**Hand-over note: tabletop pneumatic vibration isolation platform**

I visited an optics laboratory whose microscopes and balances pick up pumps and footsteps through the bench. They want a low, air-operated platform that stands on the bench, floats the instrument and levels itself. Other laboratories have asked for the same, so we plan 300 a year.

What it has to do:
- Carry a centred instrument of 30 to 90 kg whose feet stand up to 350 x 450 mm apart, on a plain top without holes.
- Take no more than 450 x 600 mm of bench, connectors included, and never stand higher than 60 mm.
- Keep out at least 95% of vertical bench vibration at 50 Hz, with the vertical resonance at 5 Hz or lower, over the whole load range.
- Come back to its set height within 0.3 mm after a disturbance, without hunting. The user must be able to trim the height by 2 mm each way with the instrument in place.
- Float within 3 minutes of opening the air.

What it connects to:
- Clean dry air or nitrogen, filtered to 5 microns, through 6 x 4 mm tube. Supply is 0.5 MPa, at most 0.7 MPa.
- Spent air must be piped out of the clean room through the same size of tube.
- An M5 screw for the housing's earth lead.
- No electricity.

How it gets treated:
- Room temperature, 5 to 40 °C, wiped with alcohol.
- Somebody will open the full 0.7 MPa with nothing on the platform. It must survive that and keep its top.
- One person carries it, so 25 kg is the limit. People will also grab it by the top, and it must not come apart.
- Their own workshop wants to change seals with ordinary hand tools.

Price: to sell against simple passive tables it should cost us no more than 900 euros to make.

## Design

**What the load range and the air line ask**

1. **Three load cases rule.** I size for 100 kg, which leaves a margin over 90. The floating top adds about 11.5 kg, so each corner carries 111.5 x 9.81 / 4 = 274 N. The light end, 30 kg, decides the softness. An empty platform on 0.7 MPa decides the strength.

**Softness in a 60 mm height**

2. **Piston size.** Four air springs stand 260 x 360 mm apart, each directly over a foot. A 44 mm piston in a 56 mm bore has an effective diameter of 50 mm, or 1,963 mm². At 100 kg that needs 274 / 1,963 = 0.14 MPa. An 80 mm effective diameter would need less pressure, but with the same 140 cm³ of air it gives about 8.7 Hz under 30 kg. A 30 mm one would need 0.39 MPa, too near the 0.5 MPa supply.

3. **The air lies beside the piston.** Each spring gets about 140 cm³, since 100 cm³ would put the damped peak under 30 kg at 5.3 Hz, 0.3 Hz too high. Under a 56 mm bore that is 57 mm deep, and there are only 37 mm between floor and load plate. So a flat tank of about 98 cm³, 17.5 mm deep, lies beside a cup that holds about 42 cm³ afloat.

4. **Damping by air.** Cup and tank are joined by a 0.4 mm orifice. Its length falls with the resonance: 4 mm would suit 100 cm³, and 4 / √1.4 = 3.4 mm suits 140 cm³. One open chamber would be as soft, but almost undamped. The cup alone would give 7.2 Hz under 30 kg.

5. **A rolling diaphragm, not a sliding seal.** A sliding seal sticks, and so passes small vibrations. The diaphragm is 45 Shore A NBR on polyester weave, 1.1 mm thick in all. Its fold carries 0.7 x 3 = 2.1 N/mm; the weave bears 20.

**An air line that can throw the top off**

6. **Stops inside the springs.** Full supply lifts each piston with 0.7 x 1,963 = 1,374 N. Stops on the housing's rim would put 5.5 kN into thin sheet. Instead a headed post, screwed into a 5 mm boss on the cup's floor, reaches through a retainer into the hollow piston. From the bare floor the post would be 19 mm long instead of 14, and bend more. It ends the rise at 6 mm and side travel at 3 mm. Pulled straight, its 4.6 mm undercut sees 1,374 / 16.6 = 83 MPa, and the polyurethane washer under its 19 mm head 1,374 / 170 = 8 MPa.

7. **A top that stays on, yet lifts off.** The load plate only lies on the pistons, located by 12 mm spigots. Four hold-down screws catch under the tray's flange after 8 mm of rise or 4 mm sideways, so they touch nothing afloat. Taken out from below with a 3 mm key, together with the earth strap's upper screw, they free the whole top.

**Holding a level without hunting**

8. **Three valves.** Three points fix a plane; a fourth valve would fight the others and cost more. The rear springs share one, and a 0.4 mm restrictor at each tank slows the air between them.

9. **Valves lying down.** The valve body needs 47 mm along its stem, and 20 mm more for the lever's pivot, so it cannot stand in 37 mm. It lies flat, worked by a bell crank of 98 to 14 mm, or 7 to 1. With the top 3 mm low the inlet opens 0.43 mm.

10. **Slow filling.** A 0.1 mm jet sits at each valve's outlet. Ahead of it there is no hose to store supply air and push the top past its level.

11. **Trim from outside.** Each height screw stands 24 mm in from the edge. A thin 8 mm spanner reaches it through the gap under the skirt, 5 mm when afloat and 3 mm when trimmed 2 mm low.

**A quiet top on a housing to carry**

12. **Top.** A 6 mm S235 plate, 1 mm of polyurethane and a 1 mm polished 304 cover make a damped sandwich. As a beam over 360 mm the plate sags 0.7 mm under 100 kg in the middle; 3 mm plate would sag 5 mm, more than the float height.

13. **Base.** A folded 2 mm DC01 tray has return flanges and two hand notches, closed behind by rails. A pressed-in M5 socket takes the earth lead.

14. **An earth for the floating top.** An instrument with a damaged mains lead could make a loose top live. So a strap of 4 mm² copper braid runs from a second socket, in the floor, to the load plate. It has 71 mm between its eyes; 8 mm up and 4 mm sideways, the top needs √(54² + 36²) = 65 mm. At rest its slack lets it bow 21 mm sideways, and the nearest lever is 40 mm off. The model shows only its eyes, not the braid between them. The damping sheet insulates the cover, so an M3 screw through the front skirt ties it to a tab on the plate.

**Making 300 a year**

- Spring body (1,200 a year): gravity die cast A356, then milled. Milling from solid would turn about 140 cm³ of each body into swarf, and the aim of 900 euros speaks against that machine time. Casting asks for 2° of draft, 2 mm fillets and stock on sealing faces; the pores are sealed with resin. The 5.5 mm roof sees 0.7 x 65² / (2 x 5.5²) = 49 MPa.
- Tray, rails and cover: laser cut and folded, with one bend radius; tray and cover have welded corners.
- Load plate, tank lids and retainers: laser cut, then drilled. Countersinks stay within two thirds of the thickness.
- Pistons, clamp rings, posts and hold-down screws: turned, then drilled or broached. The edges round which the diaphragm bends are rounded.
- Diaphragm: compression moulded onto the formed weave, with an even wall and no undercut.
- Valve bodies (brass) and levers (aluminium): milled, with reamed bores in the body.
- Nipples, jets, stems, poppets, caps, height screws, pads and the earth sockets: turned from bar.
- Damping sheet, stop washers and seal discs: die cut.
- Valve springs: coiled from stainless wire. Labels: laser cut.

**Bought parts**

Feet, earth strap, standard screws and nuts, nylon washers, O-rings, dowels, standoffs, hose, unions and elbows, three of them with the 0.1 mm jewel jet.

**Order of assembly**

1. Weld the rails into the tray, coat it, then press in sockets and standoffs and fit the nipples.
2. Glue the stop washer to the retainer, lay a stop post in each piston and clamp the diaphragm between piston and retainer.
3. Fit orifice and piston to the spring body. Screw the post home from below, then fit clamp ring, O-ring, lid and restrictor, and test for leaks.
4. Build the valves: poppet and cap from behind, stem and lever from the front.
5. Screw springs, valves and unions to the floor, lay the hoses and screw the earth strap to its socket.
6. Lay on the load plate and fit the hold-down screws through the floor. Draw the strap's upper eye out through its 12 mm hole, put the screw through it and screw both up to the plate.
7. Bond on damping sheet and cover and fit the skirt screw; add feet and labels.
8. Apply air and set the three heights.

**Check against the brief**

- Load, 30 to 90 kg: met; 100 kg floats at 0.14 MPa of the 0.5 supplied.
- Top: met, 400 x 500 mm and plain, for feet 350 x 450 mm apart.
- Bench space: met, 400 x 515 mm with nipples, of 450 x 600 mm.
- Height: met as drawn; 52 mm at rest, 55 afloat, 58 at the upper stop. Tilted from stop to stop, an edge reaches 55 + 3 x 200 / 130 = 59.6 of the 60 mm, so tolerances must stay within 0.4 mm.
- Isolation at 50 Hz: met by calculation for a rigid top; to be tested with an instrument on it, since the plate also bends. Their bending resonance must be worked out first, and the plate stiffened if it falls near 50 Hz. At 30 kg the cup's 7.2 Hz passes 1 / ((50 / 7.2)² - 1) = 2.1%, so 98% is kept out, where 95% is asked; trimmed 2 mm low, still over 97%.
- Resonance of 5 Hz or lower: met by calculation at 90 kg, not yet shown at 30 kg; to be measured before the casting die is made. It is about 3.1 Hz at 90 kg. Under 30 kg, 100 cm³ of air per spring would give a damped peak of 5.3 Hz; 1.4 times the air brings it to about 5.3 / √1.4 = 4.5 Hz. That leaves only a tenth, less with a low trim, and counts the air alone; the diaphragm's stiffness must be added, and the tank enlarged if the peak passes 5 Hz.
- Return within 0.3 mm, no hunting: to be tested; the dead band is estimated at 0.12 mm each way. The test must include a tall instrument, which soft springs right less firmly: against rolling sideways only the air in the two front springs helps, at 6.3 N/mm each. Under 90 kg that holds a centre of gravity up to 2 x 6.3 x 130² / 996 = 214 mm above the springs; beyond it the valves alone must keep the level. The laboratory has yet to be asked how high its instruments' centres of gravity lie; if higher, the springs must stand further apart.
- Trim: met, 3 mm each way. At 2 mm only 1 mm is left before a stop.
- Floating within 3 minutes: to be tested; estimated at one and a half.
- Air and exhaust connections: met, two barbs for 6 x 4 tube; all three valves vent to the second.
- Earth: met for the housing; strap and skirt screw join load plate and top cover to it. Before release, this path is to be tested with the fault current, and the isolation with the strap in place.
- No electricity: met.
- 5 to 40 °C and alcohol: to be tested on coating and rubber.
- 0.7 MPa unloaded: to be tested, above all with the top swayed 3 mm, when the stop posts also bend. Before that, the bending of posts and retainers must be worked out, and either made thicker if it would yield. Without that bending, the highest stress worked out is in the 5 mm tank lid of 6061-T6, as a strip between screw rows 80 mm apart: 6 x 0.7 x (35.5 x 40 - 35.5² / 2) / 5² = 133 MPa.
- Mass: met, about 20.2 of 25 kg.
- Lifted by the top: met; the screws catch it. The plate can then rise 8 mm and leave its 5.5 mm spigots, so after that or standing on edge it must be nudged back. This stays open: the screws allow 4 mm each way, so 5.7 diagonally, and the plate's countersinks guide it home only from 3.5, so the countersinks must widen.
- Seals: met; with the top off, each spring and valve comes out as a unit with hexagon keys. Keys, spanners and a pin punch open it.
- 900 euros: not costed; quotes for 300 a year must settle it before release. Cast bodies, folded sheet, laser-cut plates and three valves serve it.

design.py (build123d, millimetres) builds the pieces and their assembly, and ends with product, the parts list, where each made piece names the folder of its shop programs. Its other words: bodies: what moves as one, the first standing still; joins: how the copies of a body hold; joints: a tree, each at 0 in the pose drawn; after: joints that move first; holds_by: the pair that keeps a setting, or hand, or load; stops: copies that meet at the end of a range; followers: pushed along until they touch; springs: their two ends; order: each copy with the way it comes from, and how far; show: about six seconds of the product at work; bends: pressed aside as the other moves; carries: the load of its use; yearly: how many are made in a year; spec: the ratings, loads, sizes and flows of such a product; harnesses: wires and cables with their ends, holds and runs, cut to length. Part 1 of 2:

FILE: design.py
"""Tabletop pneumatic vibration isolation platform, at rest without air.

A steel top floats on four two-chamber air springs. Three lever valves fill or vent them to hold it level.
"""
from build123d import *


# Base
BASE_W, BASE_D, BASE_H = 398, 498, 30
BASE_T, BEND_R, FLANGE = 2, 1, 15  # sheet, inside radius and return flange
SEAM = 0.2  # corner seams and their reliefs are drawn as folded, before welding
PUNCH_ROOM = 12.5  # the last two bends fit between the end flanges; the corner welds run on this far
FOOT_D, FOOT_H = 30, 5
NOTCH_L, NOTCH_H, NOTCH_R, NOTCH_IN = 100, 15, 10, 13
RAIL_L, RAIL_FOOT, RAIL_H = 120, 12, 25.3
PORT_X, PORT_Z, PORT_HOLE = (-2, 80), FOOT_H + 11.5, 6.4  # supply, exhaust
SOCKET_X, SOCKET_Z, SOCKET_HOLE = -133, FOOT_H + 13.5, 8
LABEL, LABEL_X, LABEL_Z = (21, 10, 1.5), (15, 60), FOOT_H + 11
NAMEPLATE, NAMEPLATE_X, FOIL = (100, 19, 0.5), 145, 0.2
FRONT, FLOOR_Z, BASE_TOP = -BASE_D / 2, FOOT_H + BASE_T, FOOT_H + BASE_H

# Top
TOP_W, TOP_D, SKIRT, GAP = 400, 500, 15, 2
COVER_T, DAMPING_T, PLATE_T = 1, 1, 6
PLATE = (394, 494, 3)
HEIGHT = BASE_TOP + GAP + SKIRT
PLATE_Z = HEIGHT - COVER_T - DAMPING_T - PLATE_T

# Air springs: 50 effective diameter, 0.14 MPa and 3 Hz under 100 kg
SPRING_X, SPRING_Y = 130, 180
BODY_R, BODY_H, TANK_L, TANK_WALL, ROOF = 45, 23, 100, 12.5, 5.5
DRAFT, CAST_R = 2, 2
CUP_R, CUP_DEPTH, CUP_BOSS_R, WELL_D, WELL_DEPTH = 28, 15, 42, 16, 4
LID_T, LID_SCREW_R, CORD_R, CORD_D, CORD_GROOVE = 5, 40, 35.5, 2, (3, 1.5)
RUBBER, PLY, BEAD_GROOVE_W = 1.1, 0.25, 2.5
RIM_BEAD_R, RIM_BEAD, RIM_GROOVE, RIM_TURN = 31, (1.6, 2.7), 2.2, 1.5
PISTON_BEAD_R, PISTON_BEAD, PISTON_GROOVE = 19.25, (1.6, 2.6), 2
PISTON_R, PISTON_SINK, PISTON_EDGE, PISTON_BOSS_R, PISTON_SCREW_R = 22, 3, 1.5, 18, 15.5
SPIGOT_D, SPIGOT_H, SPIGOT_LEAD, SPIGOT_HOLE, SPIGOT_SINK = 12, 5.5, 2.5, 12.5, 14
FOLD_Z, RETAINER_T, RETAINER_SCREWS = 3, 4, 6
RING_R, RING_SCREW_R, RING_SCREWS, RING_EDGE, RING_SINK = 44, 36, 6, 1, 4.4
RIM_R, RING_RECESS_R = RIM_BEAD_R + RIM_BEAD[0] / 2, RIM_BEAD_R + BEAD_GROOVE_W / 2
ORIFICE_X, ORIFICE_L, RESTRICTOR_L, JET_D, JET_BORE = 18, 3.4, 2, 0.4, 1.5
INLET_X, INLET_Z, GATE_X = TANK_L + BODY_R - 2, 7, -RING_R
BODY_Z = FLOOR_Z + LID_T
BODY_TOP = BODY_Z + BODY_H
RING_H = PLATE_Z - BODY_TOP
PISTON_H = RING_H + PISTON_SINK
CUP_FLOOR = BODY_H - CUP_DEPTH

# Travel stop inside each piston: it keeps the 1400 N of full supply pressure within the spring
STROKE, SIDE_PLAY, STOP_RUBBER = 6, 3, 1
POST_D, POST_FOOT_D, POST_FOOT_H, POST_HEAD_D, POST_HEAD_H = 6, 11, 2, 19, 3
POST_STUD, POST_KEY, KEY_PLAY, POST_KEY_L, POST_PILOT_L = 7.5, 3, 0.05, 3, 4
CAVITY_D, PISTON_CROWN = POST_HEAD_D + 2 * SIDE_PLAY, 1.5
STOP_EYE = POST_D + 2 * SIDE_PLAY
POST_SEAT, POST_SEAT_D = 10, 16  # a boss on the cup's floor keeps the post short; its depth below the body's top, and its width
POST_L = POST_SEAT - PISTON_SINK + STOP_RUBBER + STROKE

# Hold-down screws under the corners of the tray's flange, clear of it over the whole travel
HOLD_D, HOLD_HEAD_D, HOLD_HEAD_H, HOLD_STUD, HOLD_ACCESS = 8, 28, 3, 5.8, 29
HOLD_PLAY, HOLD_RISE = SIDE_PLAY + 1, STROKE + 2
HOLD_INSET = FLANGE + HOLD_PLAY + HOLD_D / 2
HOLD_L = PLATE_Z - BASE_TOP + BASE_T + HOLD_RISE

# Earth path of the top: a tab and a screw at the front skirt, and a slack strap to the tray's floor, of which only the eyes are drawn
TAB, STRAP_L, STRAP_W, STRAP_T, STRAP_ACCESS = 12, 50, 10, 1, 12

# Levelling valves, along x from the face that the stem leaves
VALVE_X, VALVE_L, VALVE_W, VALVE_H, AXIS_Z = 70, 47, 24, 19, 8
CHEEK_X, CHEEK_END, CHEEK_H, FORK = 8, 20, 26, 10.2
BORE_D, BORE_L, SEAT_D, SEAT_X, CHAMBER_D = 6, 21, 4.2, -24, 9
CAP_D, CAP_TAP, CAP_L, CAP_HEX, CAP_H, CAP_POCKET = 10, 15, 13.5, 14, 4, (6, 6)
CAP_GLAND, COLLAR_ROOM = (12.5, 0.8), (10.2, 2)  # diameter, depth
VENT_X, OUT_X, VALVE_PORT, DUCT_D, VENT_D = -9, -20, (5, 4.7, 6), 1.5, 0.8
OUTLET_JET = 0.1  # slows the top to 1.5 mm/s; it sits at the valve, so that no hose stores supply air
VALVE_SCREWS = [(-5, 8), (-20, -8)]
PIVOT_X, PIVOT_Z, PIN_D, PIN_SEAT, PIN_EYE = 14, 22, 3, 2.97, 3.05
LEVER_W, LEVER_T, ARM, TOE, HEEL, HEEL_T, LEVER_R = 10, 6, 98, 18, 17, 3.5, 3.5
KNEE, KNEE_LAP, DROP, TIP = 74, 2.5, 10, 5
OPEN = round(STROKE / 2 * (PIVOT_Z - AXIS_Z) / ARM, 2)  # the inlet's opening with the top down; it shuts at half stroke
STEM_D, NOSE_D, NOSE_L, HEAD_D, HEAD_H = 5.95, 3, 5.7, 9, 3
GROOVES, GROOVE_D, GROOVE_W, GALLERY_Z, GALLERY_W, CROSS_D = (7.8, 19.1), 4.35, 1.4, 14.2, 6, 1.3
POPPET_HEX, POPPET_D, POPPET_L, DISC_D, DISC_T, DISC_SEAT, DISC_SINK = 8, 8.9, 6, 6, 0.5, 6.1, 0.2
PAD_Y, PAD_D, PAD_T, PAD_DOME, PAD_SEAT = 226, 7, 2, 8, (4, 5)
SCREW_HEX, SCREW_HEAD, SCREW_L, SCREW_PITCH, ADJUST = 8, 10, 18, 0.8, 3
ADJUST_TURN = round(360 * ADJUST / SCREW_PITCH)
STEM_X = SEAT_X - OPEN
STEM_L = PIVOT_X - LEVER_T / 2 - HEAD_H - STEM_X
POPPET_X = STEM_X - DISC_T + DISC_SINK - POPPET_L
CAP_FLOOR_X = -VALVE_L + CAP_L - CAP_POCKET[1]
PAD_X, PAD_Z = PIVOT_X + ARM, PLATE_Z - FLOOR_Z - PAD_T
TIP_Z = PIVOT_Z + LEVER_T / 2 - DROP
SCREW_SPRING = {"wire": 0.7, "outer": 7.5, "active_coils": 5, "free_length": 16.5, "fitted_length": PAD_Z - SCREW_HEAD - TIP_Z}
STEM_SPRING = {"wire": 0.8, "outer": 8.2, "active_coils": 4, "free_length": 14, "fitted_length": STEM_X + STEM_L}
POPPET_SPRING = {"wire": 0.5, "outer": 5.5, "active_coils": 6, "free_length": 13, "fitted_length": POPPET_X - CAP_FLOOR_X}

# Air lines
HOSE_D, BARB_L, ELBOW_Z, ELBOW_R, ELBOW_THREAD = 4, 7, 5, 4, 3.5
UNION_ARM, UNION_D, UNION_LUG, UNION_HOLES = 17, 10, 6, [(-7, 7), (7, 7)]
LOW, HIGH, STANDOFF_D = 6, 18, 4.2
VALVE_Y = PAD_Y - PAD_X
FEED_Y, VENT_Y, TEE_Y = -30, -VALVE_Y - VENT_X, 8

# Screw holes: size, length of thread, depth of drill
M4_BLIND, M4_SHORT, M3_BLIND = (4, 8.5, 10.5), (4, 7.5, 9.5), (3, 7, 8.5)
TAP_DRILL, CLEAR, SINK = {3: 2.5, 4: 3.3, 5: 4.2, 6: 5}, {3: 3.4, 4: 4.5}, {3: 6.72, 4: 8.96}

# Places of springs, valves, unions and their screws
CORNERS = [(1, 1), (-1, 1), (-1, -1), (1, -1)]
SPRINGS = [Pos(i * SPRING_X, j * SPRING_Y) * Rot(Z=-90 * j) for i, j in CORNERS]
VALVES = [Pos(x, j * VALVE_Y, FLOOR_Z) * Rot(Z=90 * j) for x, j in [(-VALVE_X, -1), (VALVE_X, -1), (0, 1)]]
UNIONS = [Pos(0, FEED_Y, FOOT_H + LOW), Pos(0, VENT_Y, FOOT_H + HIGH), Pos(0, TEE_Y, FOOT_H + HIGH)]
HOLD_DOWNS = [Pos(i * (BASE_W / 2 - HOLD_INSET), j * (BASE_D / 2 - HOLD_INSET)) for i, j in CORNERS]
STRAP = Pos(45, 160) * Rot(Z=90)
STRAP_TOP = STRAP * Pos(STRAP_L, 0)
WELLS = [tuple(p.position)[:2] for p in PolarLocations(ORIFICE_X, 6)][1:]  # the orifice takes the first place
RING_HOLES = [tuple(p.position)[:2] for p in PolarLocations(RING_SCREW_R, RING_SCREWS)]
MOUNT_HOLES = [(x, s * LID_SCREW_R) for x in (TANK_L / 8, 7 * TANK_L / 8) for s in (1, -1)]
LID_HOLES = [tuple(Vector(x, 0) + Vector(LID_SCREW_R, 0).rotate(Axis.Z, s * a))[:2]
             for s in (1, -1) for x, a in [(0, 150), (0, 90), (TANK_L / 2, 90), (TANK_L, 90), (TANK_L, 30)]]
RETAINER_HOLES = [tuple(p.position)[:2] for p in PolarLocations(PISTON_SCREW_R, RETAINER_SCREWS)]
FLOOR_HOLES = {CLEAR[4]: [s * Pos(h) for s in SPRINGS for h in MOUNT_HOLES] + [v * Pos(h) for v in VALVES for h in VALVE_SCREWS],
               STANDOFF_D: [u * Pos(h) for u in UNIONS for h in UNION_HOLES], HOLD_ACCESS: HOLD_DOWNS,
               SOCKET_HOLE: [STRAP], STRAP_ACCESS: [STRAP_TOP]}


def barb(z):
    """Outline of a barb for 4 x 2.5 polyurethane tube, rising from z."""
    return [(1.4, z), (1.4, z + 4), (1.7, z + 4), (1.15, z + BARB_L)]


# Outlines of the turned pieces: radius, z
NIPPLE_HEX, NIPPLE_L, NIPPLE_SHANK, NIPPLE_BORE = 10, 16, 9, 2.2
NIPPLE_OUT = [(1.75, -NIPPLE_L), (2.5, -13), (2, -13), (2, -10), (3, -10), (3, -7.5), (3.75, -7.5), (4.25, -7),
              (4.25, -3), (5, -3), (5.8, -2.5)]  # barb for 6 x 4 tube
NIPPLE_IN = [(5.8, 0), (2.3, 0), (2.3, 1.5), (3, 1.5), (3, NIPPLE_SHANK - 0.7), (2.3, NIPPLE_SHANK), *barb(NIPPLE_SHANK)]  # M6
SOCKET = [(3.5, -1.8), (4.05, -1.4), (4.05, 0), (5.5, 0), (5.5, 7.5), (5, 8)]  # behind the wall
JET_HEX, JET_THREAD, JET_HEAD = 8, 6.5, 2
JET = [(2, -JET_THREAD), (2.5, 0.5 - JET_THREAD), (2.5, -1.4), (1.9, -1.4), (1.9, 0), (4.7, 0), (4.7, JET_HEAD - 0.4), (4, JET_HEAD)]  # M5
CAP = [(4.4, -CAP_L), (5, 0.6 - CAP_L), (5, -2.7), (4.3, -2.7), (4.3, -1.2), (5, -1.2), (5, 0), (7.7, 0),
       (7.7, CAP_H - 0.4), (7, CAP_H), *barb(CAP_H)]  # M10 x 1; the hexagon's corners are turned to clear the floor
POPPET = [(1.7, -3), (2, -2.7), (2, 0), (POPPET_D / 2, 0), (POPPET_D / 2, POPPET_L - 1.2), (3.7, POPPET_L)]
STEM = [(NOSE_D / 2 - 0.1, 0), (NOSE_D / 2, 0.1), (NOSE_D / 2, NOSE_L), (STEM_D / 2 - 0.3, NOSE_L), (STEM_D / 2, NOSE_L + 0.3),
        (STEM_D / 2, STEM_L), (HEAD_D / 2, STEM_L), (HEAD_D / 2, STEM_L + HEAD_H / 2), (0.5, STEM_L + HEAD_H)]
HEIGHT_SCREW = [(2, -SCREW_L), (2.5, 0.5 - SCREW_L), *JET[2:6], (4.7, SCREW_HEAD - 0.4), (4, SCREW_HEAD)]  # M5
PAD = [(1.7, -4), (2.05, -3.4), (2.05, 0), (PAD_D / 2, 0), (PAD_D / 2, PAD_T)]
SPIGOT = [(SPIGOT_D / 2, PISTON_H), (SPIGOT_D / 2, PISTON_H + SPIGOT_H - SPIGOT_LEAD), (SPIGOT_D / 2 - SPIGOT_LEAD, PISTON_H + SPIGOT_H)]
POST = [(2.3, -POST_STUD), (3, 0.7 - POST_STUD), (3, -1.5), (2.3, -1.5), (2.3, 0),
        (POST_FOOT_D / 2, 0), (POST_FOOT_D / 2, POST_FOOT_H), (POST_D / 2, POST_FOOT_H), (POST_D / 2, POST_L),
        (POST_HEAD_D / 2, POST_L), (POST_HEAD_D / 2, POST_L + POST_HEAD_H)]  # M6
HOLD_DOWN = [(2, -HOLD_STUD), (2.5, 0.5 - HOLD_STUD), (2.5, -1.2), (1.9, -1.2), (1.9, 0), (HOLD_D / 2, 0), (HOLD_D / 2, HOLD_L),
             (HOLD_HEAD_D / 2, HOLD_L), (HOLD_HEAD_D / 2, HOLD_L + HOLD_HEAD_H)]  # M5

UP = (Align.CENTER, Align.CENTER, Align.MIN)
DOWN = (Align.CENTER, Align.CENTER, Align.MAX)


def plan(places):
    return [(p.position.X, p.position.Y) for p in places]


def half_section(outline):
    with BuildSketch(Plane.XZ) as s:
        Polygon((0, outline[0][1]), *outline, (0, outline[-1][1]), align=None)
    return s.sketch


def hexagon(across_flats):
    with BuildSketch() as s:
        RegularPolygon(across_flats / 2, 6, major_radius=False)
    return s.sketch


def hexagon_bar(across_flats):
    extrude(hexagon(across_flats), 50, both=True, mode=Mode.INTERSECT)


def tapped(size, thread, drill):
    Hole(size / 2, thread)
    Hole(TAP_DRILL[size] / 2, drill)


def countersunk(size):
    CounterSinkHole(CLEAR[size] / 2, SINK[size] / 2, counter_sink_angle=90)


def disc(d, t, bore=0):
    with BuildPart() as p:
        Cylinder(d / 2, t, align=UP)
        if bore:
            Hole(bore / 2)
    return p.part


def slab(size, t):
    with BuildPart() as p:
        with BuildSketch():
            RectangleRounded(*size)
        extrude(amount=t)
    return p.part


def tray(w, d, h, t, flange=0):
    """A folded tray on z = 0, with or without mitred return flanges. The end walls lap the side walls."""
    r = BEND_R + t
    straight = h - (2 * r if flange else r)
    with BuildPart() as p:
        Box(w - 2 * r, d - 2 * r, t, align=UP)
        for plane, across, along, lap in [(Plane.XZ, w, d, t + SEAM), (Plane.YZ, d, w, 0)]:
            with BuildSketch(plane):
                with Locations((0, r + straight / 2)):
                    RectangleRounded(across, straight + 2 * r, r)
                    RectangleRounded(across - 2 * t, straight + 2 * BEND_R, BEND_R, mode=Mode.SUBTRACT)
                Rectangle(across - 2 * r, 4 * h, mode=Mode.SUBTRACT)
                Rectangle(2 * across, 2 * h, mode=Mode.INTERSECT)
            extrude(amount=along / 2 - r, both=True)
            with BuildSketch(plane), Locations((0, r + straight / 2)), GridLocations(across - t, 0, 2, 1):
                Rectangle(t, straight)
            extrude(amount=along / 2 - lap, both=True)
            if flange:
                with BuildSketch(Plane.XY.offset(h)), PolarLocations(across / 2 - r, 2, 0 if lap else 90):
                    Trapezoid(along - 2 * (r + SEAM), flange - r, 45, rotation=90, align=(Align.CENTER, Align.MIN))
                extrude(amount=-t)
    return p.part


def make_base_tray():
    with BuildPart() as p:
        add(tray(BASE_W, BASE_D, BASE_H, BASE_T, FLANGE))
        r = BEND_R + BASE_T
        with GridLocations(BASE_W - r, BASE_D - 2 * r - PUNCH_ROOM, 2, 2):
            Box(r, PUNCH_ROOM, r, align=UP, mode=Mode.SUBTRACT)
        for side in (1, -1):  # hand notches
            with BuildSketch(Plane.YZ.offset(side * BASE_W / 2)):
                RectangleRounded(NOTCH_L, 2 * NOTCH_H, NOTCH_R)
            extrude(amount=-side * NOTCH_IN, mode=Mode.SUBTRACT)
        with BuildSketch(Plane.XZ.offset(-FRONT)):
            with Locations(*[(x, PORT_Z - FOOT_H) for x in PORT_X]):
                Circle(PORT_HOLE / 2)
            with Locations((SOCKET_X, SOCKET_Z - FOOT_H)):
                Circle(SOCKET_HOLE / 2)
        extrude(amount=-BASE_T, mode=Mode.SUBTRACT)
        with BuildSketch():  # screw holes
            for d, places in FLOOR_HOLES.items():
                with Locations(*plan(places)):
                    Circle(d / 2)
        extrude(amount=BASE_T, mode=Mode.SUBTRACT)
    return p.part


def make_grip_rail():
    with BuildPart() as p:
        with BuildSketch(Plane.XZ) as s:
            Polygon((0, 0), (RAIL_FOOT, 0), (RAIL_FOOT, BASE_T), (BASE_T, BASE_T), (BASE_T, RAIL_H), (0, RAIL_H), align=None)
            fillet(s.vertices().sort_by_distance((BASE_T, BASE_T))[0], BEND_R)
            fillet(s.vertices().sort_by_distance((0, 0))[0], BEND_R + BASE_T)
        extrude(amount=RAIL_L / 2, both=True)
    return p.part


def make_port_nipple():
    with BuildPart() as p:
        revolve(half_section(NIPPLE_OUT + NIPPLE_IN))
        hexagon_bar(NIPPLE_HEX)
        Cylinder(NIPPLE_BORE / 2, NIPPLE_L, align=DOWN, mode=Mode.SUBTRACT)
        Hole(DUCT_D / 2)
    return p.part


def make_socket():
    """Knurled sleeve with an M5 thread that earths the tray."""
    with BuildPart() as p:
        revolve(half_section(SOCKET))
        Hole(5 / 2)
    return p.part


def make_nameplate():
    return slab(NAMEPLATE, FOIL)


def make_label():
    return slab(LABEL, FOIL)


def make_top_cover():
    with BuildPart() as p:
        add(tray(TOP_W, TOP_D, SKIRT, COVER_T))
        with Locations(Pos(SOCKET_X, TOP_D / 2, HEIGHT - PLATE_Z - PLATE_T / 2) * Rot(X=-90)):  # skirt screw
            Hole(CLEAR[3] / 2, 2 * COVER_T)
    return p.part


def make_damping_sheet():
    return slab(PLATE, DAMPING_T)


def make_load_plate():
    """It lies on the pistons, located by their spigots. With the hold-down screws and the strap's top screw out, the whole top lifts off."""
    with BuildPart() as p:
        add(slab(PLATE, PLATE_T))
        with Locations(*on_springs(0, flip=180)):
            CounterSinkHole(SPIGOT_HOLE / 2, SPIGOT_SINK / 2, counter_sink_angle=90)
        with Locations((SOCKET_X, COVER_T - TOP_D / 2)):  # tab that meets the skirt
            Box(TAB, TAB, PLATE_T, align=(Align.CENTER, Align.MIN, Align.MIN))
        with Locations(Pos(SOCKET_X, COVER_T - TOP_D / 2, PLATE_T / 2) * Rot(X=90)):
            tapped(*M3_BLIND)
        with Locations(STRAP_TOP):
            Hole(4 / 2)
        with Locations(*HOLD_DOWNS):
            Hole(5 / 2)
    return p.part


def make_hold_down_screw():
    """It goes in through the floor. Its head catches under the tray's flange when the platform is tilted or lifted by its top."""
    with BuildPart() as p:
        revolve(half_section(HOLD_DOWN))
        with Locations((0, 0, HOLD_L + HOLD_HEAD_H)):
            Hole(POST_KEY / 2, POST_PILOT_L)
        extrude(Pos(Z=HOLD_L + HOLD_HEAD_H) * hexagon(POST_KEY + KEY_PLAY), -POST_KEY_L, mode=Mode.SUBTRACT)
    return p.part


def obround(r):
    """The outline round cup and tank."""
    with BuildSketch() as s, Locations((TANK_L / 2, 0)):
        SlotCenterToCenter(TANK_L, 2 * r)
    return s.sketch


def tank_room():
    """The damping tank."""
    with BuildPart() as p:
        with BuildSketch() as s:
            add(obround(BODY_R - TANK_WALL))
            Circle(CUP_BOSS_R, mode=Mode.SUBTRACT)
            fillet(s.vertices().group_by(Axis.X)[0], 2 * CAST_R)
        extrude(amount=BODY_H - ROOF, taper=DRAFT)
        fillet(p.edges().group_by(Axis.Z)[-1], CAST_R)
    return p.part


def make_spring_body():
    """Cup open above and tank open below, side by side, with a flat at each end: one for the inlet, one where the gate was."""
    with BuildPart() as p:
        extrude(obround(BODY_R), BODY_H, taper=DRAFT)
        split(bisect_by=Plane.YZ.offset(GATE_X))
        split(bisect_by=Plane.YZ.offset(INLET_X), keep=Keep.BOTTOM)
        add(tank_room(), mode=Mode.SUBTRACT)
        width, depth = CORD_GROOVE
        with BuildSketch():  # groove for the O-ring, and the duct from tank to orifice
            add(obround(CORD_R + width / 2))
            add(obround(CORD_R - width / 2), mode=Mode.SUBTRACT)
            with Locations(((ORIFICE_X + CUP_BOSS_R + width) / 2, 0)):
                SlotCenterToCenter(CUP_BOSS_R + width - ORIFICE_X, width)
        extrude(amount=depth, mode=Mode.SUBTRACT)
        add(Pos(Z=BODY_H - RIM_GROOVE) * bead_groove(RIM_BEAD_R, RIM_GROOVE), mode=Mode.SUBTRACT)
        with Locations((0, 0, BODY_H)):
            CounterBoreHole(6 / 2, CUP_R, CUP_DEPTH)
            with Locations(*RING_HOLES):
                tapped(*M4_BLIND)
            with Locations((ORIFICE_X, 0)):
                Hole(5 / 2)
            with Locations(*WELLS):  # more air in the cup, for a softer spring at high frequency
                Hole(WELL_D / 2, CUP_DEPTH + WELL_DEPTH)
        add(Pos(Z=CUP_FLOOR) * disc(POST_SEAT_D, CUP_DEPTH - POST_SEAT, 6))
        with Locations(*[Pos(h) * Rot(X=180) for h in LID_HOLES + MOUNT_HOLES]):
            tapped(*M4_BLIND)
        with Locations(Pos(INLET_X, 0, INLET_Z) * Rot(Y=90)):  # M5 pneumatic port
            Hole(5 / 2, TANK_WALL)
    return p.part


def make_tank_lid():
    with BuildPart() as p:
        extrude(obround(BODY_R), LID_T)
        with Locations(*MOUNT_HOLES):
            Hole(CLEAR[4] / 2)
        with Locations(*[Pos(h) * Rot(X=180) for h in LID_HOLES]):
            countersunk(4)
    return p.part


def fold(start, t):
    """Section of a layer of the diaphragm, from its dry face to the depth t."""
    web = RUBBER - PISTON_SINK
    with BuildSketch() as s:
        with BuildLine():
            for k in (0, t):
                inner, outer, flange, rim = PISTON_R + k, CUP_R - k, RUBBER - k, RIM_R - k
                FilletPolyline((start, web - k), (inner, web - k), (inner, FOLD_Z), radius=PISTON_EDGE + k)
                TangentArc((inner, FOLD_Z), (outer, FOLD_Z), tangent=(0, 1))
                seat = FilletPolyline((outer, FOLD_Z), (outer, flange), (CUP_R + 2, flange), radius=RING_EDGE + k)
                FilletPolyline(seat @ 1, (rim, flange), (rim, web - PLY), radius=RIM_TURN - k)
            Line((start, web), (start, web - t))
            Line((RIM_R, web - PLY), (RIM_R - t, web - PLY))
        make_face()
    return s.sketch


def make_fabric_ply():
    """Polyester weave of 20 N/mm. It carries the fold's tension, 2 N/mm at 7 bar, into both beads."""
    with BuildPart() as p:
        revolve(Plane.XZ * fold(PISTON_BEAD_R, PLY))
    return p.part


def make_diaphragm():
    """45 Shore A, so that it rolls easily, moulded onto the ply. A bead at each edge is squeezed in its groove."""
    with BuildPart() as p:
        with BuildSketch(Plane.XZ):
            add(fold(PISTON_BEAD_R - PISTON_BEAD[0] / 2, RUBBER))
            with Locations((PISTON_BEAD_R, RUBBER - PISTON_SINK)):
                Rectangle(*PISTON_BEAD, align=(Align.CENTER, Align.MIN))
            w, h = RIM_BEAD
            Polygon((RIM_R - w, 0), (RIM_R - w, -h), (RIM_R, -h), (RIM_R, RUBBER - RIM_TURN), (RIM_BEAD_R, 0), align=None)
            add(fold(PISTON_BEAD_R, PLY), mode=Mode.SUBTRACT)
        revolve()
    return p.part


def bead_groove(r, depth):
    return disc(2 * r + BEAD_GROOVE_W, depth, 2 * r - BEAD_GROOVE_W)


def make_piston():
    """The boss meets the retainer and sets the bead's squeeze."""
    with BuildPart() as p:
        with Locations((0, 0, RUBBER)):
            Cylinder(PISTON_R, PISTON_H - RUBBER, align=UP)
        fillet(p.edges().sort_by(Axis.Z)[0], PISTON_EDGE)
        Cylinder(PISTON_BOSS_R, RUBBER, align=UP)
        revolve(half_section(SPIGOT))
        add(Pos(Z=RUBBER) * bead_groove(PISTON_BEAD_R, PISTON_GROOVE), mode=Mode.SUBTRACT)
        Cylinder(CAVITY_D / 2, PISTON_H - PISTON_CROWN, align=UP, mode=Mode.SUBTRACT)
        with Locations(*[Pos(h) * Rot(X=180) for h in RETAINER_HOLES]):
            tapped(*M3_BLIND)
    return p.part


def make_retainer():
    """Its eye round the stop post ends the side travel."""
    with BuildPart() as p:
        add(disc(2 * PISTON_R, RETAINER_T, STOP_EYE))
        with Locations(*[Pos(h) * Rot(X=180) for h in RETAINER_HOLES]):
            countersunk(3)
    return p.part


def make_stop_post():
    """A key from below, through the cup's floor, guides its stud and screws it home."""
    with BuildPart() as p:
        revolve(half_section(POST))
        with Locations((0, 0, -POST_STUD)):
            Cylinder(POST_KEY / 2, POST_PILOT_L, align=UP, mode=Mode.SUBTRACT)
        extrude(Pos(Z=-POST_STUD) * hexagon(POST_KEY + KEY_PLAY), POST_KEY_L, mode=Mode.SUBTRACT)
    return p.part


def make_stop_washer():
    """90 Shore A."""
    return disc(CAVITY_D - 1, STOP_RUBBER, STOP_EYE)


def make_clamp_ring():
    """The rim meets the spring body and sets the bead's squeeze. The top rests on the ring without air."""
    with BuildPart() as p:
        with BuildSketch(Plane.XZ) as s:
            Polygon((CUP_R, RUBBER), (RING_RECESS_R, RUBBER), (RING_RECESS_R, 0), (RING_R, 0), (RING_R, RING_H), (CUP_R, RING_H), align=None)
            fillet(s.vertices().sort_by_distance((CUP_R, 0))[0], RING_EDGE)
        revolve()
        with Locations(*[(*h, RING_H) for h in RING_HOLES]):
            CounterBoreHole(CLEAR[4] / 2, 4, RING_SINK)
    return p.part


def jet(outline, land):
    with BuildPart() as p:
        revolve(half_section(outline))
        hexagon_bar(JET_HEX)
        Hole(JET_D / 2)
        with Locations((0, 0, outline[-1][1])):
            Hole(JET_BORE / 2, outline[-1][1] + JET_THREAD - land)
    return p.part


def make_orifice():
    """Damps the spring to about a sixth of critical."""
    return jet(JET, ORIFICE_L)


def make_restrictor():
    """Slows the air between the two springs that share a valve."""
    return jet(JET + barb(JET_HEAD), RESTRICTOR_L)


def make_valve_body():
    with BuildPart() as p:
        with BuildSketch(Plane.XZ):
            Polygon((-VALVE_L, 0), (CHEEK_END, 0), (CHEEK_END, CHEEK_H), (CHEEK_X, CHEEK_H), (CHEEK_X, VALVE_H), (-VALVE_L, VALVE_H), align=None)
        extrude(amount=VALVE_W / 2, both=True)
        Box(CHEEK_END, FORK, CHEEK_H, align=(Align.MIN, Align.CENTER, Align.MIN), mode=Mode.SUBTRACT)
        with Locations(Pos(0, 0, AXIS_Z) * Rot(Y=90)):
            CounterSinkHole(BORE_D / 2, BORE_D / 2 + 0.25, BORE_L, 60)
            Hole(SEAT_D / 2)
        with Locations(Pos(-VALVE_L, 0, AXIS_Z) * Rot(Y=-90)):  # supply chamber; its floor is the inlet seat
            Hole(CHAMBER_D / 2, VALVE_L + SEAT_X)
            for d, depth in [(CAP_D, CAP_TAP), COLLAR_ROOM, CAP_GLAND]:
                Hole(d / 2, depth)
        for x, d in [(VENT_X, VENT_D), (OUT_X, DUCT_D)]:
            with Locations((x, 0, VALVE_H)):  # M5 pneumatic ports
                tapped(*VALVE_PORT)
                Hole(d / 2, VALVE_H - AXIS_Z)
        with Locations(*[Pos(h) * Rot(X=180) for h in VALVE_SCREWS]):
            tapped(*M4_SHORT)
        with Locations(Pos(PIVOT_X, 0, PIVOT_Z) * Rot(X=90)):
            Hole(PIN_SEAT / 2)
    return p.part


def make_valve_stem():
    """The tip is the exhaust seat. Its bore leads to the gallery between the two O-rings."""
    with BuildPart() as p:
        revolve(half_section(STEM))
        for z, w in [(z, GROOVE_W) for z in GROOVES] + [(GALLERY_Z - GALLERY_W / 2, GALLERY_W)]:
            with Locations((0, 0, z)):
                add(disc(HEAD_D, w, GROOVE_D), mode=Mode.SUBTRACT)
        Hole(DUCT_D / 2, GALLERY_Z + 1)
        with Locations(Pos(0, 0, GALLERY_Z) * Rot(Y=90)):
            Hole(CROSS_D / 2)
    return p.part


def make_poppet():
    """Its corners guide it in the chamber, and air passes along its flats. Its nose clears the reamer's run-out."""
    with BuildPart() as p:
        revolve(half_section(POPPET))
        hexagon_bar(POPPET_HEX)
        with Locations((0, 0, POPPET_L)):
            Hole(DISC_SEAT / 2, DISC_SINK)
    return p.part


def make_seal_disc():
    """90 Shore A and thin, for a narrow dead band."""
    return disc(DISC_D, DISC_T)


def make_inlet_cap():
    with BuildPart() as p:
        revolve(half_section(CAP))
        hexagon_bar(CAP_HEX)
        with Locations(Pos(0, 0, -CAP_L) * Rot(X=180)):
            CounterBoreHole(DUCT_D / 2, CAP_POCKET[0] / 2, CAP_POCKET[1])
    return p.part


def coil(spring):
    return disc(spring["outer"], spring["fitted_length"], spring["outer"] - 2 * spring["wire"])


def make_stem_spring():
    return coil(STEM_SPRING)


def make_poppet_spring():
    return coil(POPPET_SPRING)


def make_screw_spring():
    """Its friction keeps the height screw set, and takes up the thread's play."""
    return coil(SCREW_SPRING)


def make_valve_lever():
    """Bell crank about its pivot. The toe pushes the stem; the heel stops on the valve body."""
    e = LEVER_T / 2
    with BuildPart() as p:
        with BuildSketch(Plane.XZ) as s:
            knee, instep = (KNEE, -e), (KNEE + KNEE_LAP + DROP, e - DROP)
            Polygon((-e, -TOE), (e, -TOE), (e, -e), knee, (KNEE + DROP, -e - DROP), (ARM + TIP, -e - DROP), (ARM + TIP, e - DROP),
                    instep, (KNEE + KNEE_LAP, e), (-HEEL, e), (-HEEL, e - HEEL_T), (-e, e - HEEL_T), align=None)
            fillet([s.vertices().sort_by_distance(c)[0] for c in [(e, -e), (-e, 0), knee, instep]], LEVER_R)
            Circle(PIN_EYE / 2, mode=Mode.SUBTRACT)
        extrude(amount=LEVER_W / 2, both=True)
        with Locations((ARM, 0)):
            Hole(5 / 2)
    return p.part


def make_height_screw():
    """Its long hexagon faces the gap under the skirt at every setting."""
    with BuildPart() as p:
        revolve(half_section(HEIGHT_SCREW))
        hexagon_bar(SCREW_HEX)
        with Locations((0, 0, SCREW_HEAD)):
            Hole(PAD_SEAT[0] / 2, PAD_SEAT[1])
    return p.part


def make_pad():
    """A hard, domed tip on which the load plate slides."""
    with BuildPart() as p:
        revolve(half_section(PAD))
        with Locations((0, 0, PAD_T - PAD_DOME)):
            Sphere(PAD_DOME, mode=Mode.INTERSECT)
    return p.part


# Bought parts
def screw(d, length, head, key):
    with BuildPart() as p:
        revolve(half_section([(d / 2, -length), *head]))
        extrude(Pos(0, 0, head[-1][1]) * hexagon(key), -0.35 * d, mode=Mode.SUBTRACT)
    return p.part


def make_cap_screw(d, length):
    r = 0.75 * d + 0.5
    return screw(d, length, [(d / 2, 0), (r, 0), (r, d)], d - 1)


def make_button_screw(d, length):
    return screw(d, length, [(d / 2, 0), (0.95 * d, 0), (0.95 * d, 0.1 * d), (0.4 * d, 0.55 * d)], (d + 1) / 2)


def make_countersunk_screw(d, length):
    return screw(d, length, [(d / 2, -0.62 * d), (1.12 * d, 0)], (d + 1) / 2)


def make_nut(d, across_flats, height):
    with BuildPart() as p:
        extrude(hexagon(across_flats), height)
        Hole(d / 2)
    return p.part


def make_o_ring(bore, cord):
    with BuildPart() as p:
        Torus((bore + cord) / 2, cord / 2)
    return p.part


def make_tank_gasket():
    """An O-ring, as it lies in its groove."""
    with BuildPart() as p:
        with BuildSketch(Plane.YZ), Locations((CORD_R, 0)):
            Circle(CORD_D / 2)
        sweep(path=obround(CORD_R).wire())
    return p.part


def make_foot():
    with BuildPart() as p:
        Cone(0.42 * FOOT_D, FOOT_D / 2, FOOT_H, align=DOWN)
    return p.part


def make_elbow():
    with BuildPart() as p:
        revolve(half_section([(2.5, -ELBOW_THREAD), (2.5, 0), (ELBOW_R, 0), (ELBOW_R, ELBOW_Z + 2.5)]))
        extrude(hexagon(6), ELBOW_Z + 4.5)
        revolve(Pos(0, 0, ELBOW_Z) * Rot(Y=90) * half_section([(1.4, 0), *barb(ELBOW_R)[1:]]), Axis((0, 0, ELBOW_Z), (1, 0, 0)))
        Hole(1, ELBOW_Z + 1)
        with Locations(Pos(0, 0, ELBOW_Z) * Rot(Y=90)):
            Cylinder(DUCT_D / 2, ELBOW_R + BARB_L, align=UP, mode=Mode.SUBTRACT)
    return p.part


def make_jet_elbow():
    with BuildPart() as p:
        add(make_elbow())
        with Locations((0, 0, -ELBOW_THREAD)):
            add(disc(3, 0.3, OUTLET_JET))
    return p.part


def make_union(ways):
    arms = [Pos(0, 0, UNION_D / 2) * Rot(Z=90 * k) * Rot(Y=90) for k in range(ways)]
    with BuildPart() as p:
        Box(UNION_D + 1, UNION_D + 1, UNION_D, align=UP)
        with BuildSketch(), Locations((0, UNION_HOLES[1][1])):
            SlotCenterToCenter(2 * UNION_HOLES[1][0], UNION_LUG)
        extrude(amount=UNION_D)
        with Locations(*arms):
            Cylinder(UNION_D / 2 - 0.25, UNION_ARM, align=UP)
            Cylinder(1.25, UNION_ARM, align=UP, mode=Mode.SUBTRACT)
        with Locations(*UNION_HOLES):
            Hole(CLEAR[3] / 2)
    return p.part


def on_wall(x, z, inside=0):
    """On the front wall, with z pointing into the tray."""
    return Pos(x, FRONT + inside, z) * Rot(X=-90)


def on_springs(z, holes=((0, 0),), flip=0):
    return [s * Pos(*h, z) * Rot(X=flip) for s in SPRINGS for h in holes]


def on_valves(x, z, turn=(0, 0, 0)):
    return [v * Location((x, 0, z), turn) for v in VALVES]


def in_bores(x):
    return on_valves(x, AXIS_Z, (0, 90, 0))


def copies(piece, places):
    return [place * piece for place in places]

CAPS = on_valves(-VALVE_L, AXIS_Z, (0, -90, 0))
VENT_ELBOWS = [p * Rot(Z=a) for p, a in zip(on_valves(VENT_X, VALVE_H), (90, -90, -90))]
OUT_ELBOWS = on_valves(OUT_X, VALVE_H, (0, 0, 180))
INLETS = [s * Pos(INLET_X, 0, BODY_Z + INLET_Z) * Rot(Y=90) for s in SPRINGS]
STANDOFFS = [Pos(*xy, FOOT_H) for xy in plan(FLOOR_HOLES[STANDOFF_D])]
RETAINER_Z = BODY_TOP - PISTON_SINK - RETAINER_T
STRAP_Z = FLOOR_Z + SOCKET[-1][1]
WASHER_T = 1

if __name__ == "__main__":
    assembly = Compound(children=[
        Pos(0, 0, FOOT_H) * make_base_tray(),  # Base tray-1
        *copies(make_grip_rail(), [Rot(Z=a) * Pos(NOTCH_IN - BASE_W / 2, 0, FLOOR_Z) for a in (0, 180)]),  # Grip rail
        *copies(make_foot(), on_springs(FOOT_H)),  # Foot
        *copies(make_port_nipple(), [on_wall(x, PORT_Z) for x in PORT_X]),  # Port nipple
        *copies(make_nut(6, 10, 5.2), [on_wall(x, PORT_Z, BASE_T) for x in PORT_X]),  # Nipple nut
        *copies(make_socket(), [on_wall(SOCKET_X, SOCKET_Z, BASE_T), STRAP * Pos(Z=FLOOR_Z)]),  # Socket
        on_wall(LABEL_X[0], LABEL_Z, -FOIL) * make_label(),  # Supply label-1
        on_wall(LABEL_X[1], LABEL_Z, -FOIL) * make_label(),  # Exhaust label-1
        on_wall(NAMEPLATE_X, FOOT_H + BASE_H / 2, -FOIL) * make_nameplate(),  # Nameplate-1
        *copies(make_spring_body(), on_springs(BODY_Z)),  # Spring body
        *copies(make_tank_gasket(), on_springs(BODY_Z + CORD_GROOVE[1] / 2)),  # Tank gasket
        *copies(make_tank_lid(), on_springs(FLOOR_Z)),  # Tank lid
        *copies(make_countersunk_screw(4, 12), on_springs(FLOOR_Z, LID_HOLES, 180)),  # Lid screw
        *copies(make_button_screw(4, 14), on_springs(FOOT_H, MOUNT_HOLES, 180)),  # Mount screw
        *copies(make_orifice(), on_springs(BODY_TOP - CUP_DEPTH, [(ORIFICE_X, 0)])),  # Orifice
        *copies(disc(10, WASHER_T, 5.3), INLETS),  # Inlet washer
        *copies(make_restrictor(), [p * Pos(Z=WASHER_T) for p in INLETS]),  # Restrictor
        *copies(make_stop_post(), on_springs(BODY_TOP - POST_SEAT)),  # Stop post
        *copies(make_stop_washer(), on_springs(BODY_TOP - PISTON_SINK)),  # Stop washer
        *copies(make_diaphragm(), on_springs(BODY_TOP)),  # Diaphragm
        *copies(make_fabric_ply(), on_springs(BODY_TOP)),  # Fabric ply
        *copies(make_piston(), on_springs(BODY_TOP - PISTON_SINK)),  # Piston
        *copies(make_retainer(), on_springs(RETAINER_Z)),  # Retainer
        *copies(make_countersunk_screw(3, 10), on_springs(RETAINER_Z, RETAINER_HOLES, 180)),  # Retainer screw
        *copies(make_clamp_ring(), on_springs(BODY_TOP)),  # Clamp ring
        *copies(make_cap_screw(4, 12), on_springs(PLATE_Z - RING_SINK, RING_HOLES)),  # Ring screw
        *copies(make_valve_body(), VALVES),  # Valve body
        *copies(make_button_screw(4, 8), [v * Pos(*h, -BASE_T) * Rot(X=180) for v in VALVES for h in VALVE_SCREWS]),  # Valve screw
        *copies(make_valve_stem(), in_bores(STEM_X)),  # Valve stem
        *copies(make_o_ring(4.2, 1), [p * Pos(Z=z + GROOVE_W / 2) for p in in_bores(STEM_X) for z in GROOVES]),  # Stem seal
        *copies(make_stem_spring(), in_bores(0)),  # Stem spring
        *copies(make_poppet(), in_bores(POPPET_X)),  # Poppet
        *copies(make_seal_disc(), in_bores(STEM_X - DISC_T)),  # Seal disc
        *copies(make_poppet_spring(), in_bores(CAP_FLOOR_X)),  # Poppet spring
        *copies(make_inlet_cap(), [p * Rot(Z=30) for p in CAPS]),  # Inlet cap
        *copies(make_o_ring(CAP_D, 1), in_bores(CAP_GLAND[1] / 2 - VALVE_L)),  # Cap seal
        *copies(make_valve_lever(), on_valves(PIVOT_X, PIVOT_Z)),  # Valve lever
        *copies(disc(PIN_D, VALVE_W), [p * Pos(Z=-VALVE_W / 2) for p in on_valves(PIVOT_X, PIVOT_Z, (90, 0, 0))]),  # Pivot pin
        *copies(make_height_screw(), on_valves(PAD_X, PAD_Z - SCREW_HEAD)),  # Height screw
        *copies(make_pad(), on_valves(PAD_X, PAD_Z)),  # Pad
        *copies(make_screw_spring(), on_valves(PAD_X, TIP_Z)),  # Screw spring
        *copies(make_elbow(), VENT_ELBOWS),  # Elbow
        *copies(make_jet_elbow(), OUT_ELBOWS),  # Jet elbow
        *copies(make_union(4), UNIONS[:2]),  # Cross union
        UNIONS[2] * make_union(3),  # Tee union-1
        *copies(disc(STANDOFF_D, LOW, 3), STANDOFFS[:2]),  # Low standoff
        *copies(disc(STANDOFF_D, HIGH, 3), STANDOFFS[2:]),  # High standoff
        *copies(make_button_screw(3, 14), [u * Pos(*h, UNION_D) for u in UNIONS for h in UNION_HOLES]),  # Union screw
        Pos(Z=PLATE_Z) * make_load_plate(),  # Load plate-1
        *copies(make_hold_down_screw(), [p * Pos(Z=PLATE_Z) * Rot(X=180) for p in HOLD_DOWNS]),  # Hold down screw
        STRAP * Pos(Z=STRAP_Z) * disc(STRAP_W, STRAP_T, 5.3),  # Earth strap-1
        STRAP_TOP * Pos(Z=PLATE_Z - STRAP_T) * disc(STRAP_W, STRAP_T, CLEAR[4]),  # Strap eye-1
        STRAP * Pos(Z=STRAP_Z + STRAP_T) * make_button_screw(5, 8),  # Strap screw-1
        STRAP_TOP * Pos(Z=PLATE_Z - STRAP_T) * Rot(X=180) * make_cap_screw(4, 6),  # Strap top screw-1
        Pos(SOCKET_X, -TOP_D / 2, PLATE_Z + PLATE_T / 2) * Rot(X=90) * make_button_screw(3, 6),  # Skirt screw-1
        Pos(Z=PLATE_Z + PLATE_T) * make_damping_sheet(),  # Damping sheet-1
        Pos(Z=HEIGHT) * Rot(X=180) * make_top_cover(),  # Top cover-1
    ])


def names(piece, count, unit=1):
    """The copies of a piece that belong to one unit."""
    return [f"{piece}-{(unit - 1) * count + k + 1}" for k in range(count)]


def at(place, x=0, y=0, z=0):
    return [round(c, 3) for c in (place * Pos(x, y, z)).position]


def way(place, x=0, y=0, z=0):
    return at(Rot(*place.orientation), x, y, z)


def put(what, side, travel=40):
    return {"put": [what] if isinstance(what, str) else what, "from": side, "travel": travel}


def group(name, first, *steps):
    return {"group": name, "steps": [{"put": [first]}, *steps]}


ABOVE, BELOW, AHEAD, BEHIND = [0, 0, 1], [0, 0, -1], [0, -1, 0], [0, 1, 0]
FOUR, THREE = range(1, 5), range(1, 4)


def spring_steps(k):
    end = way(SPRINGS[k - 1], x=1)
    return [group(f"retainer {k}", f"Retainer-{k}", put(f"Stop washer-{k}", ABOVE)),
            group(f"diaphragm {k}", f"Fabric ply-{k}", put(f"Diaphragm-{k}", BELOW)),
            group(f"piston {k}", f"Piston-{k}", put(f"Stop post-{k}", BELOW), put(f"@diaphragm {k}", BELOW), put(f"@retainer {k}", BELOW),
                  put(names("Retainer screw", RETAINER_SCREWS, k), BELOW)),
            group(f"air spring {k}", f"Spring body-{k}", put(f"Orifice-{k}", ABOVE), put(f"@piston {k}", ABOVE),
                  put(f"Clamp ring-{k}", ABOVE), put(names("Ring screw", RING_SCREWS, k), ABOVE), put(f"Tank gasket-{k}", BELOW), put(f"Tank lid-{k}", BELOW),
                  put(names("Lid screw", len(LID_HOLES), k), BELOW), put(f"Inlet washer-{k}", end), put(f"Restrictor-{k}", end)),
            put(f"@air spring {k}", ABOVE), put(names("Mount screw", len(MOUNT_HOLES), k), BELOW)]


def valve_steps(k):
    front, rear, side = way(VALVES[k - 1], x=1), way(VALVES[k - 1], x=-1), way(VALVES[k - 1], y=1)
    return [group(f"poppet {k}", f"Poppet-{k}", put(f"Seal disc-{k}", front)),
            group(f"stem {k}", f"Valve stem-{k}", put(f"Stem spring-{k}", rear), *[put(n, rear) for n in names("Stem seal", 2, k)[::-1]]),
            group(f"lever {k}", f"Valve lever-{k}", *[put(f"{p}-{k}", ABOVE) for p in ("Screw spring", "Height screw", "Pad")]),
            group(f"valve {k}", f"Valve body-{k}", put(f"@poppet {k}", rear), *[put(f"{p}-{k}", rear) for p in ("Poppet spring", "Cap seal", "Inlet cap")],
                  put(f"Elbow-{k}", ABOVE), put(f"Jet elbow-{k}", ABOVE), put(f"@stem {k}", front, 60), put(f"@lever {k}", front), put(f"Pivot pin-{k}", side)),
            put(f"@valve {k}", ABOVE), put(names("Valve screw", 2, k), BELOW)]


def barb_end(copy, place, root):
    return {"on": copy, "by": "fitting", "at": at(place, z=root), "out": way(place, z=1)}


def union_end(k, angle):
    place = UNIONS[k] * Pos(Z=UNION_D / 2) * Rot(Z=angle)
    return {"on": ["Cross union-1", "Cross union-2", "Tee union-1"][k], "by": "fitting", "at": at(place, x=UNION_ARM), "out": way(place, x=1)}


def hose(name, a, b, *run, **holds):
    return {"name": name, "after": "Union screw-1", "ends": {"a": a, "b": b}, "holds": holds, "runs": [["a", *run, "b"]],
            "cables": [{"kind": "PU hose 4x2.5", "d": HOSE_D, "from": "a", "to": "b"}]}


def taped(x, y):
    return {"by": "tape", "on": "Base tray-1", "at": [x, y, FLOOR_Z + HOSE_D / 2], "along": BEHIND}


FEED, VENT, TEE = range(3)
PORT = [barb_end(f"Port nipple-{k}", on_wall(x, PORT_Z), NIPPLE_SHANK) for k, x in enumerate(PORT_X, 1)]
VALVE_IN = [barb_end(f"Inlet cap-{k}", p, CAP_H) for k, p in enumerate(CAPS, 1)]
VALVE_VENT = [barb_end(f"Elbow-{k}", p * Pos(Z=ELBOW_Z) * Rot(Y=90), ELBOW_R) for k, p in enumerate(VENT_ELBOWS, 1)]
VALVE_OUT = [barb_end(f"Jet elbow-{k}", p * Pos(Z=ELBOW_Z) * Rot(Y=90), ELBOW_R) for k, p in enumerate(OUT_ELBOWS, 1)]
TANK = [barb_end(f"Restrictor-{k}", p, WASHER_T + JET_HEAD) for k, p in enumerate(INLETS, 1)]

BRASS, ALUMINIUM, NBR, CREAM = "brass C360", "aluminium 6061-T6", "rubber NBR", "#ddd6c0 paint"
MADE = {"Base tray": ("steel DC01", CREAM), "Grip rail": ("steel DC01", CREAM),
        "Port nipple": (BRASS, "nickel"), "Socket": (BRASS, "nickel"), "Nameplate": ("PET", "#8b949e plastic"),
        "Top cover": ("stainless steel 304", "polished stainless steel"), "Damping sheet": ("rubber PU", "black rubber"),
        "Load plate": ("mild steel S235", "zinc steel"), "Stop post": ("free-cutting steel 11SMnPb30", "zinc steel"), "Stop washer": ("rubber PU", "black rubber"),
        "Spring body": ("aluminium A356", "aluminium"), "Tank lid": (ALUMINIUM, "aluminium"), "Fabric ply": ("fabric", "white fabric"),
        "Diaphragm": (NBR, "black rubber"), "Piston": (ALUMINIUM, "aluminium"), "Retainer": ("mild steel S235", "zinc steel"),
        "Clamp ring": (ALUMINIUM, "aluminium"), "Orifice": (BRASS, "brass"), "Restrictor": (BRASS, "brass"),
        "Valve body": (BRASS, "brass"), "Valve stem": ("stainless steel 303", "stainless steel"), "Poppet": (BRASS, "brass"),
        "Seal disc": (NBR, "black rubber"), "Inlet cap": (BRASS, "brass"), "Stem spring": ("stainless steel 304", "stainless steel"),
        "Poppet spring": ("stainless steel 304", "stainless steel"), "Valve lever": (ALUMINIUM, "aluminium"),
        "Height screw": (BRASS, "brass"), "Pad": ("acetal (POM)", "white plastic"), "Screw spring": ("stainless steel 304", "stainless steel"),
        "Hold down screw": ("free-cutting steel 11SMnPb30", "zinc steel")}
BOUGHT = {"Foot": "FOOT 30x5", "Nipple nut": "ISO4032 M6", "Lid screw": "ISO10642 M4x12",
          "Mount screw": "ISO7380 M4x14", "Valve screw": "ISO7380 M4x8", "Union screw": "ISO7380 M3x14",
          "Retainer screw": "ISO10642 M3x10", "Ring screw": "ISO4762 M4x12", "Inlet washer": "NYLON M5",
          "Stem seal": "ORING 4.2x1", "Cap seal": "ORING 10x1", "Pivot pin": "ISO2338 3x24",
          "Low standoff": f"STANDOFF M3x{LOW}", "High standoff": f"STANDOFF M3x{HIGH}",
          "Strap screw": "ISO7380 M5x8", "Strap top screw": "ISO4762 M4x6", "Skirt screw": "ISO7380 M3x6"}


def thread(male, d, pitch, place, start, end):
    return {"male": male, "d": d, "pitch": pitch, "from": at(place, z=start), "to": at(place, z=end)}


PIECES = {name: {"folder": name.lower().replace(" ", "_"), "material": m, "finish": f} for name, (m, f) in MADE.items()}
PIECES |= {name: {"bought": size} for name, size in BOUGHT.items()}
PIECES |= {"Supply label": {"folder": "label", "material": "PET", "finish": "white plastic"},
           "Earth strap": {"bought": "earth strap, nickel-plated copper braid 4 mm2 with crimped eye M5, 71 from eye to eye",
                           "material": "copper", "finish": "nickel", "grams": 0.5},  # the eye alone, as drawn
           "Strap eye": {"bought": "crimp eye M4 for the earth strap's other end", "material": "copper", "finish": "nickel", "grams": 0.56},
           "Exhaust label": {"folder": "label", "material": "PET", "finish": "#e0dc3c plastic"},
           "Cross union": {"bought": "push-in union cross for 4 mm tube, 1 MPa", "material": "PBT-GF30", "finish": "white plastic", "grams": 6},
           "Tee union": {"bought": "push-in union tee for 4 mm tube, 1 MPa", "material": "PBT-GF30", "finish": "white plastic", "grams": 5},
           "Tank gasket": {"bought": "O-ring 133 x 2, NBR 70", "material": NBR, "finish": "black rubber", "grams": 1.6},
           "Jet elbow": {"bought": "fixed-orifice swivel barb elbow M5, 0.1 jewel and screen, with gasket for 4 x 2.5 tube, 1 MPa",
                         "material": BRASS, "finish": "brass", "grams": 4},
           "Elbow": {"bought": "swivel barb elbow M5 with gasket for 4 x 2.5 tube, 1 MPa", "material": BRASS, "finish": "nickel", "grams": 4}}
for name, threads in {
        "Elbow": [thread(True, 5, 0.8, Pos(), 0, -ELBOW_THREAD)],
        "Jet elbow": [thread(True, 5, 0.8, Pos(), 0, -ELBOW_THREAD)],
        "Stop post": [thread(True, 6, 1, Pos(), 0, -POST_STUD)],
        "Hold down screw": [thread(True, 5, 0.8, Pos(), 0, -HOLD_STUD)],
        "Load plate": [thread(False, 5, 0.8, p, 0, PLATE_T) for p in HOLD_DOWNS],
        "Orifice": [thread(True, 5, 0.8, Pos(), 0, -JET_THREAD)],
        "Restrictor": [thread(True, 5, 0.8, Pos(), 0, -JET_THREAD)],
        "Inlet cap": [thread(True, CAP_D, 1, Pos(), 0, -CAP_L)],
        "Height screw": [thread(True, 5, SCREW_PITCH, Pos(), 0, -SCREW_L)],
        "Socket": [thread(False, 5, 0.8, Pos(), SOCKET[0][1], SOCKET[-1][1])],
        "Valve lever": [thread(False, 5, SCREW_PITCH, Pos(ARM, 0, -DROP), LEVER_T / 2, -LEVER_T / 2)],
        "Valve body": [thread(False, CAP_D, 1, Pos(-VALVE_L, 0, AXIS_Z) * Rot(Y=90), 0, CAP_TAP)],
        "Spring body": [thread(False, 5, 0.8, Pos(ORIFICE_X, 0), CUP_FLOOR, 0), thread(False, 6, 1, Pos(), BODY_H - POST_SEAT, 0),
                        thread(False, 5, 0.8, Pos(INLET_X, 0, INLET_Z) * Rot(Y=90), 0, -TANK_WALL)]}.items():
    PIECES[name]["threads"] = threads

product = {
    "name": "Tabletop pneumatic vibration isolation platform",
    "yearly": 300,
    "pieces": PIECES,
    "bodies": {"base": ["Base tray-1"],
               "top": ["Load plate-1", "Damping sheet-1", "Top cover-1", "Strap eye-1", "Strap top screw-1", "Skirt screw-1", *names("Retainer screw", 4 * RETAINER_SCREWS),
                       *[n for p in ("Piston", "Retainer", "Stop washer", "Hold down screw") for n in names(p, 4)]],
               **{f"lever {k}": [f"Valve lever-{k}", f"Screw spring-{k}"] for k in THREE},
               **{f"level {k}": [f"Height screw-{k}", f"Pad-{k}"] for k in THREE},
               **{f"stem {k}": [f"Valve stem-{k}", *names("Stem seal", 2, k)] for k in THREE},
               **{f"poppet {k}": [f"Poppet-{k}", f"Seal disc-{k}"] for k in THREE}},
